**Hand-over note: pipe wrench for heating and sprinkler fitters**

I spent the day with a tool wholesaler and two of his fitting crews. They want an adjustable pipe wrench for screwing threaded steel pipe and round fittings together and apart. They expect to take 20,000 a year.

What it has to do:

- Grip steel pipe from 1/2 to 1 1/2 inch, which is 21.3 to 48.3 mm outside. The pipe is up to 200 HB.
- Be set by the hand that holds it, because the other hand is on the pipe or the ladder. Going from the smallest pipe to the largest should take under 15 seconds, and the setting must not creep under load.
- Turn the pipe on the pull and slip on the back stroke, without being taken off or reset.
- Take a pull of 500 N at 250 mm from the pipe's centre, on any size in the range, without a lasting bend.
- Get its jaws onto 25 mm of bare pipe between two fittings. The crews meet this every day.

Limits:

- It goes into a tool bag 400 mm long inside, and often goes in still open at the largest size.
- It weighs no more than 1.3 kg, since much of the work is overhead.
- The wholesaler's tool standard asks for teeth of 50 to 55 HRC, and a body of 41 HRC at most.
- It lies next to blowlamps, so nothing on it may melt or burn.

Sites are wet and gritty, and cutting oil gets everywhere. The crews wipe and oil their tools about once a week, and no more than that should be needed against rust.

How it is made, and by whom, is open.

---

**Getting hold of something round**

The pull is 500 N × 250 mm = 125 N m. If I simply clamp the pipe, friction has to carry all of it. At a coefficient of 0.2 on 1/2 inch pipe that takes 125,000 / (0.2 × 21.3) = 29 kN of squeeze, which no thumb can set. The pull itself must close the jaws. A chain wrench does that, but passing the chain round the pipe takes a second hand. I choose two toothed jaws, one of which swings.

The swing can come from slack or from a pivot. If the hook-shaped jaw sits loosely in a housing that is one with the handle, a shank guided over 53 mm needs about 11 mm of slack to swing 12°. I put the guide in a separate frame that rocks on a pin through the handle. The shank then keeps a close fit, and the handle becomes a flat bar that can be forged.

All positions below are from the pivot. The fixed teeth start 23 mm above it and 8 mm forward. With 1/2 inch pipe, the hook's middle teeth are 44.3 mm up and 21.5 mm forward. The frame turns freely, so the jaw force points at the pivot, 26° off square to the hook's teeth. Its crosswise share is 0.437, so the force is 125,000 / (21.3 × 0.437) = 13.4 kN. On 1 1/2 inch pipe it falls to 9.0 kN, so the smallest pipe sizes everything. A lean of 26° needs a grip of 0.49, which plain faces do not give. Each jaw therefore has ten raked teeth at 3 mm pitch, facing opposite ways, so that they bite on the pull and slide on the return.

**How far the frame rocks**

The frame closes by 8° and opens by 4°. The fixed teeth slope by the same 8°, so the jaws gape like a funnel at rest and are parallel at the closing stop. That stop is a land in the frame's loop, which lies flat on the handle's front edge. Opening lifts the hook's middle teeth about 1.4 mm and lets the pipe in. The other stop is a bridge between handle and hook.

Two springs hold the frame between its stops. A leaf on the front edge pushes it open with about 9 N at a lever of 24 mm. A coil in the back edge pushes it shut with 6 N at 35.5 mm. Both come to 0.21 N m. A second leaf in place of the coil has no room on the plain back edge: at the opening stop the gap there shrinks to about half a millimetre, less than the leaf's 0.61 mm.

**Following 13.4 kN from tooth to hand**

*Hook.* The shank is 22 × 12 mm, with a trapezoidal thread on its two narrow edges. Its weakest section is the first thread groove, which on 1/2 inch pipe lies where the shank enters the frame: 13.4 kN × 23 mm = 310 N m. Taken on the core inside the thread, about 515 mm³, that is 600 MPa, plus 60 of direct pull. Alloy steel 42CrMo4 at 39 HRC yields near 1,100 MPa. The thread roots are rounded to 0.8 mm, since the shank is bent across them.

*Nut.* The flat shank cannot turn, so a captive nut moves it 5 mm a turn. The whole pipe range is 27 mm, or 5.4 turns. The helix angle is about 4.5°, under the 5.9° friction angle of an oiled thread at 0.1, so the setting stays put. The nut is 19 mm long and engages just over three threads. At 32 mm across it stands 4 mm proud of each side of the frame, where the thumb reaches it.

*Stop.* Without a stop, the hook would come out about 40 mm past the largest setting and the nut could drop, which matters overhead. A 3 × 18 mm spring pin through the shank's end stands 3 mm proud of both flats, and meets the frame's lower edge 1 mm past the largest setting. To reach that far, the shank is 123 mm long.

*Frame.* The nut bears on a window wall 9 mm below the pivot, and two 5.5 mm cheeks carry the force to the pin. At the window's corners I estimate a peak of 890 MPa, still to be tested. Malleable iron would be the easy choice, but it yields at 200 to 600 MPa. I take 42CrMo4, investment cast and hardened, at about 1,100 MPa.

*Pivot.* The pin is 9.9 mm in reamed 10 mm holes. Double shear is 13,400 / (2 × 77) = 87 MPa. A threaded pin could work loose with the rocking, so I spread the far end into a countersink, and that calls for a soft end. Bending decides the steel. As an evenly loaded loose pin it sees 42 N m on 95 mm³, or 440 MPa, where soft rivet steel C10C yields at 280 to 350. The load crowds towards the cheeks' inner edges, and I estimate 330 MPa in truth, to be tested. That still passes the softest C10C, so the pin is of 42CrMo4, tempered like the forgings to yield near 1,100 MPa. This is also above 880 MPa, twice the plain sum. Only its hollow end is softened again, so that it spreads without splitting. An 8 mm pin would see about 840 MPa at the rated torque alone.

*Handle.* The neck is 21 × 12 mm. Its weakest place is the coil's pocket, 181 mm from the hand: 90 N m on about 530 mm³ gives 170 MPa. The bar ends 262 mm below the pivot. On 1/2 inch pipe that is 296 mm from the pipe's centre, which leaves 46 mm for the outer half of a hand centred at 250. A hollow in each face of the grip leaves a 3.5 mm web and saves about 85 g.

**Making 20,000, and fitting them up**

At this volume forging dies and a wax die pay. Handle and hook are drop forged with the parting in the middle plane, 5° of draft and rounded edges, and 1.5 mm of stock where teeth are milled. The hook's shank is turned, threaded and drilled for the stop pin. After cutting, both forgings are quenched and tempered, and their teeth are then hardened by induction. The frame is cast to size, and only the pivot holes are cut. The nut is turned and knurled from C45 bar, the pivot is cold headed, tempered and softened at its end by induction, the leaf is stamped and hardened after bending, and the coil is wound from hard wire. Two pieces are bought: the leaf's fixing, a 3 × 12 mm round-head grooved pin, and the slotted spring pin of the stop. Everything is steel, blackened and oiled, which adds nothing to the fits.

The leaf is pinned on first and the coil dropped into its pocket. The frame slides up from the grip's end, so the grip has to pass its 13 by 29 mm opening. A blade holds the coil down until the bridge covers it, and a ramp in the loop takes in the leaf's tip. Then the pivot is put in and its end spread, lightly enough not to pinch the cheeks. The nut goes in from the side, and the hook is fed in from the top and drawn down by the nut. Last, the stop pin is driven through the shank's end, which by then stands out below the frame.

**Against the hand-over note**

- Pipe range: met in size. The jaws open to 49 mm. With 48.3 mm pipe on the hook's middle teeth, 6 mm remain to its shank. At 50 HRC, or about 480 HB, the teeth are over twice as hard as pipe of 200 HB; that they hold it at a lean of 26° is to be tested.
- Setting one-handed in 15 seconds: 5.4 turns, to be tested with grit and cutting oil in the thread.
- No creep: met by the angles above, and the nut's end rubbing on the window's wall adds to the margin.
- Slip on the back stroke: to be tested. Play from nut, thread and pivot adds up to 0.9 mm, about a quarter of the closing stroke.
- 500 N at 250 mm without a lasting bend: missed with small pipe on the rearmost teeth, otherwise to be tested. With the pipe on the hook's middle teeth, hook, handle and pivot have ample reserve, the pivot with 440 MPa against 1,100; the frame's window corners have the least, with 890 against 1,100. On the rearmost teeth, only 8 mm forward of the pivot, 1/2 inch pipe would raise the jaw force to 125,000 / (21.3 × 0.178) = 33 kN, and hook and frame would bend. Before release, the hook's throat must be reshaped to keep small pipe off those teeth, or hook, frame and pivot must be made to hold that force.
- Jaws on 25 mm of pipe: met, 20 mm thick, and 24 at the frame. The pivot's head and the nut are wider, but begin about 15 mm below the pipe, so only a fitting that stands out further than that would foul them.
- Length of 400 mm: met, 262 + 72 + 20 = 354 mm at the largest setting.
- Mass of 1.3 kg: about 1.16 kg by estimate, to be weighed.
- Hardness: met, at the price of another operation. One quench and temper would leave teeth and body alike at 46 HRC, the teeth 4 too soft and the body 5 too hard. So both forgings, like the frame, are tempered to 37 to 41 HRC, and the teeth are then hardened by induction. Quenched, this steel reaches about 56 HRC, and a low temper brings the teeth to 50 to 55. The hook's body yields near 1,100 MPa, still far above its 660.
- Nothing to melt or burn: met, all steel.
- Rust with weekly oiling: to be tested. The black finish protects only while it is oiled.

Of two more weak spots, I accept only the last. A fitter's full weight on the grip can double the rated torque. The pivot holds that, but the hook would see 1,320 MPa and the frame's window corners about 1,780, where both yield near 1,100. They would bend, and that could throw him off a ladder. This need is missed: frame and hook must be strengthened to hold 250 N m, within the 140 g of weight still free and the 24 mm of frame thickness that keeps the nut in the thumb's reach. The sections that do so are still to be worked out and proved. The pivot's hexagon covers its hole by only 0.5 mm at the flats, enough to keep the pin in and no more.

The model that follows doesn't have the stronger frame and hook yet, nor a cure for small pipe on the rearmost teeth, and that holds up its release.

design.py (build123d, millimetres) builds the pieces and their assembly, and ends with product, the parts list, where each made piece names the folder of its shop programs. Its other words: bodies: what moves as one, the first standing still; joins: how the copies of a body hold; joints: a tree, each at 0 in the pose drawn; holds_by: the pair that keeps a setting, or hand, or load; flexible: thin and springy; stops: copies that meet at the end of a range; couples: gears, screws, belts and cables; springs: their two ends; order: each copy with the way it comes from, and how far; show: about six seconds of the product at work; stands: false if it is held, hung or bolted down; set: formed after fitting; bends: pressed aside as the other moves; yearly: how many are made in a year; spec: the ratings, loads, sizes and flows of such a product.

FILE: design.py
"""Pipe wrench, 14 inch, with a rocking frame. X runs from the jaws to the grip, and the jaws open toward -Y."""
from math import atan, cos, degrees, pi, radians, sin, tan

from build123d import *


# Forgings
FORGING_HRC, TOOTH_HRC = 39, 52  # the whole is quenched and tempered, then the teeth alone are hardened by induction
FORGE_DRAFT, FORGE_EDGE, FORGE_FILLET = 5, 1.5, 3
FORGE_STOCK = 1.5  # left on what is cut afterwards
PANEL_DRAFT = 20
BAR_T = 12  # the handle's neck and the hook's shank
JAW_T, JAW_RAMP = 20, 4.5  # a jaw's thickness, and the length in which the bar swells to it

# Teeth for pipe of 1/2 to 1 1/2 inch (21.3 to 48.3 outside)
TOOTH_COUNT, TOOTH_PITCH, TOOTH_ANGLE = 10, 3, 76
TOOTH_FACE = 20  # lean of the biting flank
TOOTH_DEPTH = TOOTH_PITCH / (tan(radians(TOOTH_FACE)) + tan(radians(TOOTH_ANGLE - TOOTH_FACE)))
TOOTH_ROOT = TOOTH_DEPTH * tan(radians(TOOTH_FACE))
TOOTH_ROW = (TOOTH_COUNT - 1) * TOOTH_PITCH

# Handle, from the pivot
HANDLE_END, NECK_END = 262, 119.5
HANDLE_Y, HANDLE_W = -11, 21
HANDLE_FRONT, HANDLE_BACK = HANDLE_Y - HANDLE_W / 2, HANDLE_Y + HANDLE_W / 2
FLARE, FLARE_RADII = [(-11.5, -35), (-4, -29.7), (36, HANDLE_FRONT)], (5, 6, 60)  # the front edge, from the jaw down
BULGE, BULGE_RADII = [(12, HANDLE_BACK), (1, 11.4)], (6, 8.5)  # the back edge, round about the pivot: the hook's upper front guide
GRIP_T, GRIP_EDGE = 10.5, 2
HOLLOW_FROM, HOLLOW_TO, HOLLOW_W, HOLLOW_DEPTH = 123, 259, 14.5, 3.5  # the far face has the same hollow
HOLLOW_DRAFT, HOLLOW_FLOOR_R, HOLLOW_RIM_R = 30, 4, 1
DIAMOND_X, DIAMOND_L, DIAMOND_W, DIAMOND_DEPTH = 81, 39, 16.5, 0.8
ROCK = 8  # closing swing of the frame; the fixed jaw slopes as much, so that the jaws end parallel
GIVE = 4  # opening swing, by which the hook springs onto the pipe and rides over it on the back stroke
HEEL_TIP, HEEL_H = (-23, -8), 6  # rearmost tooth of the fixed jaw, and the height of its block

# Thread of hook and nut: stub trapezoidal 22 x 5, right hand
THREAD_D, THREAD_PITCH, THREAD_DEPTH, THREAD_ANGLE = 22, 5, 2, 30
HOOK_FLAT, NUT_FLAT = 2.3, 1.8  # floors of the grooves
HOOK_ROOT_R = 0.8  # the hook's groove is rounded, as the shank is bent across it
THREAD_PLAY = 0.25  # a side

# Hook jaw, from the shank's axis in the plane of its teeth
HOOK_Y = 20  # the shank's axis, from the pivot
HOOK_L, HOOK_BLANK_W = 123, 24  # the shank's length, and its width as forged
HOOK_NECK, HOOK_LEAD_OUT = 11, (5, 4)  # where the turning ends, and its cone, along and out
THREAD_END = 31.2  # the groove runs out on a flat of the shank
HEAD_H, HEAD_REACH, HEAD_NOSE, HEAD_NOSE_R = 20, 57, 6, 5
THROAT, THROAT_RUN = 3, 8  # the relief behind the teeth, its depth and the length of its slope
PANEL_FROM, PANEL_TO, PANEL_W, PANEL_DEPTH, PANEL_R = 40, HOOK_L - 15, 10.5, 2, 1.5  # it begins below the greatest bending, and ends short of the stop pin
HOOK_CHAMFER = 1
CENTRE_D, CENTRE_ANGLE, CENTRE_PILOT, CENTRE_DEPTH = 3.35, 60, 1.6, 4  # centre hole, DIN 332 A
OPENING, OPENING_MAX = 16, 49  # travel from shut: as set, and for 1 1/2 inch pipe

# Stop: a slotted spring pin across the shank's end, which meets the frame's lower edge before the hook can come out
STOP_X, STOP_HOLE = 116.5, 3
STOP_D, STOP_L, STOP_WALL, STOP_SLOT = 3.1, 18, 0.6, 0.5  # ISO 8752, squeezed by its hole

# Frame, from the pivot. It is cast to size in steel and hardened: the whole jaw force passes between pivot and window, where plain iron would yield
FRAME_T, FRAME_DRAFT, FRAME_EDGE, FRAME_CORNER = 24, 0.5, 1.5, 2.5
FRAME_TOP, FRAME_BOTTOM, FRAME_FRONT, LOOP_TOP = -11.5, 42, -34, 28.5
FRAME_EAR = [(FRAME_TOP, 1), (4, -8.6), (18, -11.8), (LOOP_TOP, FRAME_FRONT)]  # ends of tangent arcs
FRAME_BACK = [(FRAME_BOTTOM, 38), (18, 43), (FRAME_TOP, 35.5)]
WINDOW_TOP, WINDOW_L, WINDOW_W, WINDOW_R, WINDOW_EDGE = 9, 19.4, 36, 1.5, 0.6
WINDOW_X = WINDOW_TOP + WINDOW_L / 2
SLOT_T, SLOT_R = BAR_T + 1, 1.5  # between the cheeks
PASSAGE_W = THREAD_D + 2 * THREAD_PLAY  # guides the hook
SLOT_BACK = (HANDLE_BACK + FRAME_BOTTOM * sin(radians(GIVE))) / cos(radians(GIVE))  # the bridge, which ends the opening swing
BRIDGE_LEAD = 31, 4  # where its lead-in for the back spring begins, and how far that rises to the window's middle
RAMP_FOOT, RAMP_SLOPE = 38, 22  # the slope in the loop that the leaf's tip presses on; below it, a land lies flat on the handle after the closing swing
ROOM_TOP, ROOM_BOTTOM = FRAME_TOP - 20, FRAME_BOTTOM + 20  # the room inside runs out at both ends

# Adjusting nut
NUT_D, NUT_L, NUT_CHAMFER = 32, 19, 1.5
NUT_BORE = 19  # clears the rounded roots of the hook
KNURL_TEETH, KNURL_DEPTH = 50, 0.3  # a rolled diamond knurl with flat tips, DIN 82 RGE 1.6
KNURL_PITCH, KNURL_FLAT, KNURL_ANGLE = 2.8, 0.3, 120  # its grooves, measured along the axis

# Pivot: a bolt with a plain shank, in double shear. It is of tempered steel, as the jaw force bends it, and only its end is softened, so that it spreads without splitting
BOLT_AF, BOLT_HEAD, BOLT_TURN, HEX_CHAMFER = 11, 4, -10, 30
PIVOT_HOLE, PIVOT_D = 10, 9.9  # reamed in cheeks and handle
PIVOT_SINK, PIVOT_RIM = 12, 0.5  # its hollow end is spun over into a countersink of the far cheek, too lightly to pinch the handle
PIVOT_HOLLOW = [(2.75, 1 - FRAME_T), (0, 2 - FRAME_T)]  # the floor of that hollow

# Leaf spring, and its seat on the handle's front edge
LEAF_T, LEAF_BEND_R, LEAF_CORNER, LEAF_HOLE = 0.61, 5, 1, 3.4
LEAF_W, LEAF_TIP_W = 11, 6  # it tapers from the first bend
LEAF_LEGS, LEAF_BENDS = (14, 17, 10), (18, -26)  # the last leg lies in the loop
LEAF_FREE = 5  # the first bend is formed so much further than it sits
SEAT_START, SEAT_SLOPE, SEAT_L, SEAT_GAP = (-3.5, -28), 7, 10.5, 0.2  # the gap lies between the leaf's root and the seat's shoulder
RELIEF_END, RELIEF_DEPTH = 32, 0.8  # past the seat the leaf bends freely
RIVET_AT, RIVET_HOLE_DEPTH, RIVET_SINK = 6, 13, 3.6
RIVET_D, RIVET_L, RIVET_OVER, RIVET_TIP, RIVET_HEAD_D, RIVET_HEAD_H = 3, 12, 3.2, 0.9, 5.2, 1.8  # grooved pin, ISO 8746

# Back spring: a coil in the handle's back edge. It presses on the bridge and balances the leaf, so that the frame floats between its stops
COIL_D, COIL_WIRE, COIL_TURNS, COIL_FREE = 5, 0.5, 8, 19
POCKET_X, POCKET_D, POCKET_DEPTH, DRILL_POINT = 35.5, 5.5, 9, 118
COIL_FITTED = POCKET_DEPTH + SLOT_BACK - HANDLE_BACK

# A row of teeth bites along its plane's x, and y points out of the jaw
HEEL_FACE = Plane(HEEL_TIP, x_dir=Vector(0, -1).rotate(Axis.Z, ROCK), z_dir=(0, 0, -1))
HOOK_FACE = Plane((0, HEEL_TIP[1] - HOOK_Y - TOOTH_ROW), x_dir=(0, 1, 0), z_dir=(0, 0, -1))
SEAT = Plane(SEAT_START, x_dir=Vector(1, 0).rotate(Axis.Z, SEAT_SLOPE), z_dir=Vector(0, -1).rotate(Axis.Z, SEAT_SLOPE))
POCKET = Plane((POCKET_X, HANDLE_BACK - POCKET_DEPTH), x_dir=(1, 0, 0), z_dir=(0, 1, 0))
HOOK_X = HEEL_TIP[0] - OPENING
NUT_X = WINDOW_TOP + NUT_L / 2  # the nut bears on the window's upper wall
NUT_TURN = 360 * ((NUT_X - HOOK_X - THREAD_END) / THREAD_PITCH - 0.5) % 360  # the threads mesh
MID = NUT_D / 2  # height of the middle plane


def rim(half):
    """The upper edges of the drafted sides of a half that stands on z = 0."""
    sides = [f for f in half.faces() if f.bounding_box().min.Z < 0.01]
    return [e for f in sides for e in f.edges() if e.bounding_box().min.Z > 0.01]


def over_face(side, ramp):
    """All that lies over a forging's face: the jaw's, a ramp that starts at x = ramp of the side plane, and the bar's."""
    with BuildPart() as cut:
        with BuildSketch(side):
            with BuildLine():
                FilletPolyline((-HEAD_REACH, JAW_T), (-HEAD_REACH, JAW_T / 2), (ramp, JAW_T / 2), (ramp + JAW_RAMP, BAR_T / 2),
                               (HANDLE_END, BAR_T / 2), (HANDLE_END, JAW_T), radius=FORGE_FILLET, close=True)
            make_face()
        extrude(amount=HANDLE_END, both=True)
    return cut.part


def tooth_gaps(face):
    """All that lies over a row of raked teeth."""
    tips = [k * TOOTH_PITCH for k in range(-1, TOOTH_COUNT + 1)]
    zigzag = [p for u in tips[:-1] for p in ((u, 0), (u + TOOTH_ROOT, -TOOTH_DEPTH))]
    with BuildPart() as gaps:
        with BuildSketch(face):
            Polygon(*zigzag, (tips[-1], 0), (tips[-1], 2 * FORGE_STOCK), (tips[0], 2 * FORGE_STOCK), align=None)
        extrude(amount=JAW_T, both=True)
    return gaps.part


def thread_groove(floor_r, mouth_r, flat, start, end, root_r=0):
    """The turns of a trapezoidal groove about X, which begins over the axis at x = start."""
    mouth = flat / 2 + abs(mouth_r - floor_r) * tan(radians(THREAD_ANGLE / 2))
    with BuildPart() as turn:
        with BuildLine():
            Helix(THREAD_PITCH, THREAD_PITCH, floor_r)
        with BuildSketch(Plane.XZ) as section:
            Polygon((floor_r, -flat / 2), (mouth_r, -mouth), (mouth_r, mouth), (floor_r, flat / 2), align=None)
            if root_r:
                fillet(section.vertices().sort_by_distance((floor_r, 0))[:2], root_r)
        sweep(is_frenet=True)
    return [Plane((start + k * THREAD_PITCH, 0, 0), x_dir=(0, 0, 1), z_dir=(1, 0, 0)) * turn.part
            for k in range(int((end - start) / THREAD_PITCH) + 1)]


def handle_forging():
    with BuildPart() as grip:
        with BuildSketch(), Locations(((NECK_END - HANDLE_W + HANDLE_END) / 2, HANDLE_Y)):
            SlotOverall(HANDLE_END - NECK_END + HANDLE_W, HANDLE_W)
        extrude(amount=GRIP_T / 2, taper=FORGE_DRAFT)
        fillet(rim(grip.part), GRIP_EDGE)
        with BuildSketch(Plane.XY.offset(GRIP_T / 2)), Locations(((HOLLOW_FROM + HOLLOW_TO) / 2, HANDLE_Y)):
            SlotOverall(HOLLOW_TO - HOLLOW_FROM, HOLLOW_W)
        extrude(amount=-HOLLOW_DEPTH, taper=HOLLOW_DRAFT, mode=Mode.SUBTRACT)
        fillet(grip.edges(Select.LAST).group_by(Axis.Z)[0], HOLLOW_FLOOR_R)
        fillet(grip.faces().sort_by(Axis.Z)[-1].inner_wires()[0].edges(), HOLLOW_RIM_R)
    jaw = [HEEL_FACE.from_local_coords((u, FORGE_STOCK)) for u in (-TOOTH_ROOT, TOOTH_ROW + TOOTH_PITCH)]
    with BuildPart() as handle:
        with BuildSketch():
            with BuildLine():
                edge = FilletPolyline((NECK_END, HANDLE_BACK), *BULGE, *jaw, *FLARE, (NECK_END, HANDLE_FRONT),
                                      radius=(*BULGE_RADII, FORGE_FILLET, FORGE_FILLET, *FLARE_RADII))
                Line(edge @ 1, edge @ 0)
            make_face()
        extrude(amount=JAW_T / 2 + 1, taper=FORGE_DRAFT)
        add(over_face(Plane(HEEL_TIP, x_dir=-HEEL_FACE.y_dir, z_dir=HEEL_FACE.x_dir), HEEL_H), mode=Mode.SUBTRACT)
        fillet(rim(handle.part), FORGE_EDGE)
        with BuildSketch(Plane.XY.offset(BAR_T / 2)), Locations((DIAMOND_X, HANDLE_Y)):  # sunk panel, left blank
            Polygon((DIAMOND_L / 2, 0), (0, DIAMOND_W / 2), (-DIAMOND_L / 2, 0), (0, -DIAMOND_W / 2))
        extrude(amount=-DIAMOND_DEPTH, taper=PANEL_DRAFT, mode=Mode.SUBTRACT)
        add(grip.part)
        mirror(about=Plane.XY)
    return handle.part


def make_handle():
    with BuildPart() as handle:
        add(handle_forging())
        add(tooth_gaps(HEEL_FACE), mode=Mode.SUBTRACT)
        with BuildSketch(Plane(SEAT.origin, x_dir=SEAT.x_dir, z_dir=(0, 0, -1))):  # the seat's shoulder keeps the leaf from turning on its rivet
            Polygon((-SEAT_GAP, 0), (SEAT_L, 0), (SEAT_L, -RELIEF_DEPTH), (RELIEF_END, -RELIEF_DEPTH), (RELIEF_END, BAR_T), (-SEAT_GAP, BAR_T), align=None)
        extrude(amount=JAW_T / 2, both=True, mode=Mode.SUBTRACT)
        with Locations(SEAT.location * Pos(RIVET_AT, 0)):
            CounterSinkHole(RIVET_D / 2, RIVET_SINK / 2, RIVET_HOLE_DEPTH, counter_sink_angle=90)
        with BuildSketch(), Locations(POCKET.origin):  # the back spring's pocket
            Polygon((0, -POCKET_D / 2 / tan(radians(DRILL_POINT / 2))), (POCKET_D / 2, 0), (POCKET_D / 2, COIL_FITTED), (0, COIL_FITTED), align=None)
        revolve(axis=Axis(POCKET.origin, POCKET.z_dir), mode=Mode.SUBTRACT)
        Hole(PIVOT_HOLE / 2)
    return handle.part


def hook_forging():
    back, tail, row_end = HOOK_BLANK_W / 2, HOOK_L + FORGE_STOCK, HOOK_FACE.origin.Y + TOOTH_ROW
    with BuildPart() as hook:
        with BuildSketch() as outline:
            with BuildLine():
                crown = CenterArc((0, back - HEAD_H), HEAD_H, 90, 90)
                brow = TangentArc(crown @ 1, (-HEAD_NOSE, -HEAD_REACH), tangent=crown % 1)
                FilletPolyline(brow @ 1, (FORGE_STOCK, -HEAD_REACH), (FORGE_STOCK, row_end), (-THROAT, row_end + THROAT_RUN),
                               (-THROAT, -back), (tail, -back), (tail, back), crown @ 0, radius=FORGE_FILLET)
            make_face()
            fillet(outline.vertices().sort_by_distance(brow @ 1)[0], HEAD_NOSE_R)
        extrude(amount=JAW_T / 2 + 1)
        draft(hook.faces().filter_by(Plane.XY, reverse=True), Plane.XY, FORGE_DRAFT)
        add(over_face(Plane.XZ, FORGE_FILLET), mode=Mode.SUBTRACT)
        fillet(rim(hook.part), FORGE_EDGE)
        with BuildSketch(Plane.XY.offset(BAR_T / 2)), Locations(((PANEL_FROM + PANEL_TO) / 2, 0)):
            RectangleRounded(PANEL_TO - PANEL_FROM, PANEL_W, PANEL_R)
        extrude(amount=-PANEL_DEPTH, taper=PANEL_DRAFT, mode=Mode.SUBTRACT)
        mirror(about=Plane.XY)
    return hook.part


def make_hook_jaw():
    r, beyond = THREAD_D / 2, HOOK_L + 2 * FORGE_STOCK
    along, out = HOOK_LEAD_OUT
    cone = (CENTRE_D - CENTRE_PILOT) / 2 / tan(radians(CENTRE_ANGLE / 2))
    with BuildPart() as hook:
        add(hook_forging())
        add(tooth_gaps(HOOK_FACE), mode=Mode.SUBTRACT)
        with BuildSketch():  # the shank is turned, faced and centred
            Polygon((HOOK_NECK - along, r + out), (HOOK_NECK, r), (HOOK_L - HOOK_CHAMFER, r), (HOOK_L, r - HOOK_CHAMFER),
                    (HOOK_L, CENTRE_D / 2), (HOOK_L - cone, CENTRE_PILOT / 2), (HOOK_L - CENTRE_DEPTH, CENTRE_PILOT / 2), (HOOK_L - CENTRE_DEPTH, 0),
                    (beyond, 0), (beyond, r + out), align=None)
        revolve(axis=Axis.X, mode=Mode.SUBTRACT)
        add(thread_groove(r - THREAD_DEPTH, r + 0.5, HOOK_FLAT, THREAD_END, HOOK_L, HOOK_ROOT_R), mode=Mode.SUBTRACT)
        with Locations((STOP_X, 0)):
            Hole(STOP_HOLE / 2)
    return hook.part


def frame_room():
    """The room between the cheeks. It forks round the bridge into a slot for the handle and a passage for the hook."""
    foot, land_end = [(x, (HANDLE_FRONT - x * sin(radians(ROCK))) / cos(radians(ROCK))) for x in (RAMP_FOOT, ROOM_BOTTOM)]
    ramp_end = (ROOM_TOP, foot[1] - (RAMP_FOOT - ROOM_TOP) * tan(radians(RAMP_SLOPE)))
    front, back = HOOK_Y - PASSAGE_W / 2, HOOK_Y + PASSAGE_W / 2
    lead, rise = BRIDGE_LEAD
    with BuildPart() as room:
        with BuildSketch():
            Polygon(ramp_end, foot, land_end, (ROOM_BOTTOM, SLOT_BACK), (lead, SLOT_BACK), (WINDOW_X, SLOT_BACK + rise),
                    (WINDOW_X, front), (ROOM_BOTTOM, front), (ROOM_BOTTOM, back), (ROOM_TOP, back), align=None)
        extrude(amount=SLOT_T / 2, both=True)
        fillet(room.edges().filter_by(Plane.XY).filter_by(Axis.Y, reverse=True), SLOT_R)
    return room.part


def frame_casting():
    toe = (FRAME_BOTTOM, FRAME_FRONT)
    with BuildPart() as frame:
        with BuildSketch() as outline:
            with BuildLine():
                edge = Line(FRAME_BACK[-1], FRAME_EAR[0])
                for point in FRAME_EAR[1:]:
                    edge = TangentArc(edge @ 1, point, tangent=edge % 1)
                Polyline(FRAME_EAR[-1], toe, FRAME_BACK[0])
                ThreePointArc(*FRAME_BACK)
            make_face()
            fillet([outline.vertices().sort_by_distance(p)[0] for p in (FRAME_EAR[-1], toe, FRAME_BACK[0], FRAME_BACK[-1])], FRAME_CORNER)
        extrude(amount=FRAME_T / 2)
        draft(frame.faces().filter_by(Plane.XY, reverse=True), Plane.XY, FRAME_DRAFT)
        fillet(rim(frame.part), FRAME_EDGE)
        with BuildSketch(), Locations((WINDOW_X, HOOK_Y)):
            RectangleRounded(WINDOW_L, WINDOW_W, WINDOW_R)
        extrude(amount=FRAME_T, mode=Mode.SUBTRACT)
        fillet(frame.edges(Select.LAST).group_by(Axis.Z)[-1], WINDOW_EDGE)
        mirror(about=Plane.XY)
        add(frame_room(), mode=Mode.SUBTRACT)
    return frame.part


def make_frame():
    with BuildPart() as frame:
        add(frame_casting())
        with Locations(Plane((0, 0, -FRAME_T / 2), z_dir=(0, 0, -1))):
            CounterSinkHole(PIVOT_HOLE / 2, PIVOT_SINK / 2, counter_sink_angle=90)
    return frame.part


def make_adjusting_nut():
    root, rows, over = NUT_D / 2 - KNURL_DEPTH, int(NUT_L / KNURL_PITCH), 0.05
    spread = tan(radians(KNURL_ANGLE / 2))
    helix = atan(2 * pi * root / (KNURL_TEETH * KNURL_PITCH))
    along = (KNURL_PITCH - KNURL_FLAT) / 2 + over * spread
    with BuildPart() as diamond:
        with BuildSketch(Plane.XY.offset(root - over)):
            Polygon((along, 0), (0, along * tan(helix)), (-along, 0), (0, -along * tan(helix)))
        extrude(amount=KNURL_DEPTH + over, taper=degrees(atan(spread * sin(helix))))
    with BuildPart() as nut:
        with BuildSketch(Plane.YZ):  # a seat under each line of diamonds
            RegularPolygon(root + 0.01, KNURL_TEETH)
            Circle(NUT_BORE / 2, mode=Mode.SUBTRACT)
        extrude(amount=NUT_L / 2 + KNURL_PITCH, both=True)
        add(thread_groove(THREAD_D / 2 + THREAD_PLAY, NUT_BORE / 2 - 0.5, NUT_FLAT, -3 * THREAD_PITCH, 2 * THREAD_PITCH), mode=Mode.SUBTRACT)
        add([Pos(row * KNURL_PITCH / 2, 0, 0) * Rot((k + (row + 1) / 2) * 360 / KNURL_TEETH, 0, 0) * diamond.part
             for row in range(-rows, rows + 1) for k in range(KNURL_TEETH)])
        with BuildSketch() as section:  # faced to length, and chamfered inside and out
            with Locations((0, (NUT_D + NUT_BORE) / 4)):
                Rectangle(NUT_L, (NUT_D - NUT_BORE) / 2 + 2 * over)
            chamfer(section.vertices(), NUT_CHAMFER + over)
        revolve(axis=Axis.X, mode=Mode.INTERSECT)
    return nut.part


def hexagon_bolt(end):
    """The pivot's head on z = 0, and its shank down to the given corners of the end."""
    with BuildPart() as bolt:
        with BuildSketch():
            RegularPolygon(BOLT_AF / 2, 6, major_radius=False)
        extrude(amount=BOLT_HEAD)
        with BuildSketch(Plane.XZ):
            Polygon((BOLT_AF / 2, BOLT_HEAD), (BOLT_AF, BOLT_HEAD - BOLT_AF / 2 * tan(radians(HEX_CHAMFER))), (BOLT_AF, BOLT_HEAD), align=None)
        revolve(axis=Axis.Z, mode=Mode.SUBTRACT)
        with BuildSketch(Plane.XZ):
            Polygon((0, 0), (PIVOT_D / 2, 0), *end, *PIVOT_HOLLOW, align=None)
        revolve(axis=Axis.Z)
    return bolt.part


def make_pivot_bolt():
    r, sink, proud = PIVOT_D / 2, PIVOT_SINK / 2, -FRAME_T - PIVOT_RIM
    return hexagon_bolt([(r, sink - r - FRAME_T), (sink, -FRAME_T), (sink - PIVOT_RIM, proud), (r - PIVOT_RIM, proud)])


def make_back_spring():
    with BuildPart() as coil:
        with BuildSketch():
            Circle(COIL_D / 2)
            Circle(COIL_D / 2 - COIL_WIRE, mode=Mode.SUBTRACT)
        extrude(amount=COIL_FITTED)
    return coil.part

def leaf_line():
    """Corners of the leaf's middle line: along its seat, and out from it."""
    points, slope = [Vector(0, LEAF_T / 2)], 0
    for leg, bend in zip(LEAF_LEGS, (0, *LEAF_BENDS)):
        slope += bend
        points.append(points[-1] + Vector(leg, 0).rotate(Axis.Z, slope))
    return points


def make_leaf_spring():
    edge = [(0, LEAF_W / 2), (LEAF_LEGS[0], LEAF_W / 2), (leaf_line()[-1].X, LEAF_TIP_W / 2)]
    with BuildPart() as leaf:
        with BuildSketch(Plane.XZ):
            with BuildLine():
                FilletPolyline(*leaf_line(), radius=LEAF_BEND_R + LEAF_T / 2)
            trace(line_width=LEAF_T)
        extrude(amount=LEAF_W, both=True)
        with BuildSketch() as plan:
            Polygon(*[(x, -y) for x, y in edge], *reversed(edge), align=None)
            corners = plan.vertices().group_by(Axis.X)
            fillet(corners[0] + corners[-1], LEAF_CORNER)
        extrude(amount=LEAF_W, both=True, mode=Mode.INTERSECT)
        with Locations((RIVET_AT, 0)):
            Hole(LEAF_HOLE / 2)
    return leaf.part

def make_spring_rivet():
    ridge = 0.07 * RIVET_D
    with BuildPart() as rivet:
        with BuildSketch():
            Circle(RIVET_D / 2)
            for side in (-17, 17):  # a ridge stands up on both sides of each groove, and grips the hole
                with PolarLocations(RIVET_OVER / 2 - ridge, 3, start_angle=side - 90):
                    Circle(ridge)
            with PolarLocations(RIVET_D / 2, 3, start_angle=-90):
                Rectangle(0.2 * RIVET_D, 0.2 * RIVET_D, rotation=45, mode=Mode.SUBTRACT)
        extrude(amount=RIVET_TIP - RIVET_L)
        with Locations((0, 0, RIVET_TIP / 2 - RIVET_L)):
            Cone(0.38 * RIVET_D, 0.49 * RIVET_D, RIVET_TIP)
        with BuildSketch(Plane.XZ):
            with BuildLine():
                TangentArc((0, RIVET_HEAD_H), (RIVET_HEAD_D / 2, 0), tangent=(1, 0))
                Polyline((RIVET_HEAD_D / 2, 0), (0, 0), (0, RIVET_HEAD_H))
            make_face()
        revolve(axis=Axis.Z)
    return rivet.part


def make_stop_pin():
    with BuildPart() as pin:
        with BuildSketch():
            Circle(STOP_D / 2)
            Circle(STOP_D / 2 - STOP_WALL, mode=Mode.SUBTRACT)
            with Locations((STOP_D / 2, 0)):  # the slot faces away from the frame
                Rectangle(STOP_D, STOP_SLOT, mode=Mode.SUBTRACT)
        extrude(amount=STOP_L / 2, both=True)
    return pin.part


if __name__ == "__main__":
    lying = Pos(0, 0, MID)
    assembly = Compound(children=[
        lying * make_handle(),  # Handle-1
        lying * make_frame(),  # Frame-1
        lying * Pos(HOOK_X, HOOK_Y) * make_hook_jaw(),  # Hook jaw-1
        lying * Pos(NUT_X, HOOK_Y) * Rot(NUT_TURN, 0, 0) * make_adjusting_nut(),  # Adjusting nut-1
        lying * Pos(0, 0, FRAME_T / 2) * Rot(0, 0, BOLT_TURN) * make_pivot_bolt(),  # Pivot bolt-1
        lying * POCKET.location * make_back_spring(),  # Back spring-1
        lying * SEAT.location * make_leaf_spring(),  # Leaf spring-1
        lying * SEAT.location * Pos(RIVET_AT, 0, LEAF_T) * make_spring_rivet(),  # Spring rivet-1
        lying * Pos(HOOK_X + STOP_X, HOOK_Y) * make_stop_pin(),  # Stop pin-1
    ])

PER_MM = 360 / THREAD_PITCH  # degrees of the nut
TO_STOP = HOOK_X + STOP_X - STOP_D / 2 - FRAME_BOTTOM + SLOT_T / 2 * tan(radians(FRAME_DRAFT))  # travel from the set opening until the stop pin meets the drafted edge of the frame
LEAF_ROOT, *_, LEAF_TIP = [list(SEAT.from_local_coords((p.X, MID, p.Y))) for p in leaf_line()]
HAND_FORCE, HAND_ARM = 500, 250  # 125 N m on the pipe
PIPE_MIN, PIPE_USUAL = 21.3, 33.4  # 1/2 and 1 inch pipe, outside
BITE = Vector(HEEL_TIP[0] - PIPE_MIN, HEEL_TIP[1] - TOOTH_ROW / 2)  # the smallest pipe on the hook's middle teeth; it pushes in line with the pivot
JAW_FORCE = HAND_FORCE * HAND_ARM / (PIPE_MIN * abs(BITE.normalized().Y))

product = {
    "name": "Pipe wrench, 14 inch",
    "yearly": 20000,
    "pieces": {
        "Handle": {"folder": "handle", "material": "alloy steel 42CrMo4", "finish": "blackened steel"},
        "Hook jaw": {"folder": "hook_jaw", "material": "alloy steel 42CrMo4", "finish": "blackened steel"},
        "Frame": {"folder": "frame", "material": "alloy steel 42CrMo4", "finish": "blackened steel"},
        "Adjusting nut": {"folder": "adjusting_nut", "material": "steel C45", "finish": "blackened steel"},
        "Pivot bolt": {"folder": "pivot_bolt", "material": "alloy steel 42CrMo4", "finish": "blackened steel", "set": True},
        "Leaf spring": {"folder": "leaf_spring", "material": "spring steel", "finish": "blackened steel", "flexible": True},
        "Back spring": {"folder": "back_spring", "material": "spring steel", "finish": "blackened steel"},
        "Spring rivet": {"bought": "grooved pin 3 x 12, round head, steel, ISO 8746", "material": "mild steel", "finish": "blackened steel", "grams": 0.84},
        "Stop pin": {"bought": "slotted spring pin 3 x 18, steel, ISO 8752", "material": "spring steel", "finish": "blackened steel", "grams": 0.6},
    },
    "bodies": {
        "handle": ["Handle-1", "Leaf spring-1", "Spring rivet-1", "Back spring-1"],
        "frame": ["Frame-1", "Pivot bolt-1"],
        "nut": ["Adjusting nut-1"],
        "hook": ["Hook jaw-1", "Stop pin-1"],
    },
    "joins": [
        ["Spring rivet-1", "Handle-1", "press"],  # driven in: its ridges are 0.2 larger than the hole
        ["Pivot bolt-1", "Frame-1", "stake"],
        ["Stop pin-1", "Hook jaw-1", "press"],
    ],
    "joints": [
        {"name": "rock", "type": "hinge", "on": "handle", "moves": "frame", "at": [0, 0, MID], "axis": [0, 0, 1], "range": [-GIVE, ROCK],
         "holds_by": ["Leaf spring-1", "Frame-1"]},
        {"name": "nut", "type": "hinge", "on": "frame", "moves": "nut", "at": [NUT_X, HOOK_Y, MID], "axis": [1, 0, 0],
         "range": [-OPENING * PER_MM, TO_STOP * PER_MM]},
        {"name": "opening", "type": "slide", "on": "frame", "moves": "hook", "at": [NUT_X, HOOK_Y, MID], "axis": [-1, 0, 0],
         "range": [-OPENING, TO_STOP]},
    ],
    "couples": [{"follows": "opening", "drive": "nut", "ratio": 1 / PER_MM, "between": ["Hook jaw-1", "Adjusting nut-1"]}],
    "stops": [
        {"joint": "rock", "at": -GIVE, "between": ["Frame-1", "Handle-1"]},
        {"joint": "rock", "at": ROCK, "between": ["Frame-1", "Handle-1"]},
        {"joint": "opening", "at": -OPENING, "between": ["Hook jaw-1", "Handle-1"]},
        {"joint": "opening", "at": TO_STOP, "between": ["Stop pin-1", "Frame-1"]},
    ],
    "springs": [
        {"copy": "Leaf spring-1", "from": ["handle", LEAF_ROOT], "to": ["frame", LEAF_TIP]},
        {"copy": "Back spring-1", "from": ["handle", [POCKET_X, POCKET.origin.Y, MID]], "to": ["frame", [POCKET_X, SLOT_BACK, MID]]},
    ],
    "bends": [["Leaf spring-1", "Frame-1"]],
    "order": [
        {"put": ["Handle-1"]},
        {"put": ["Leaf spring-1"], "from": list(SEAT.z_dir), "travel": 20},
        {"put": ["Spring rivet-1"], "from": list(SEAT.z_dir), "travel": 20},
        {"put": ["Back spring-1"], "from": [0, 1, 0], "travel": 20},
        {"put": ["Frame-1"], "from": [1, 0, 0], "travel": HANDLE_END + 20},  # the coil is held down with a blade until the bridge is over it; the ramp takes the leaf in
        {"put": ["Pivot bolt-1"], "from": [0, 0, 1], "travel": 40},
        {"put": ["Adjusting nut-1"], "from": [0, 0, 1], "travel": 40},
        {"put": ["Hook jaw-1"], "from": [-1, 0, 0], "travel": HOOK_L},  # pushed as far as the nut, then drawn in by turning the nut
        {"put": ["Stop pin-1"], "from": [0, 0, 1], "travel": 40},
    ],
    "show": [
        {"move": {"nut": (OPENING_MAX - OPENING) * PER_MM}, "seconds": 2},
        {"move": {"nut": (PIPE_USUAL - OPENING) * PER_MM}, "seconds": 1},
        *[{"move": {"rock": angle}, "seconds": 0.45} for angle in (-GIVE, ROCK, -GIVE, ROCK, 0)],
        {"move": {"nut": 0}, "seconds": 1.2},
    ],
    "stands": False,
    "spec": {
        "size": [HANDLE_END - HOOK_X + HEAD_H, None, None],
        "grams": 1160,
        "work": [{"drive": "nut", "by": "finger", "out": "opening", "travel": OPENING + TO_STOP}],
        "loads": [
            {"joint": "rock", "newton_metres": HAND_FORCE * HAND_ARM / 1000},  # the whole torque on the loop's stop
            {"on": "Handle-1", "newtons": HAND_FORCE, "way": [0, -1, 0], "at": [HOOK_X + HAND_ARM, HANDLE_BACK, MID]},
            {"on": "Hook jaw-1", "newtons": JAW_FORCE, "way": list(BITE.normalized()), "at": [HOOK_X, BITE.Y, MID]},
        ],
    },
}
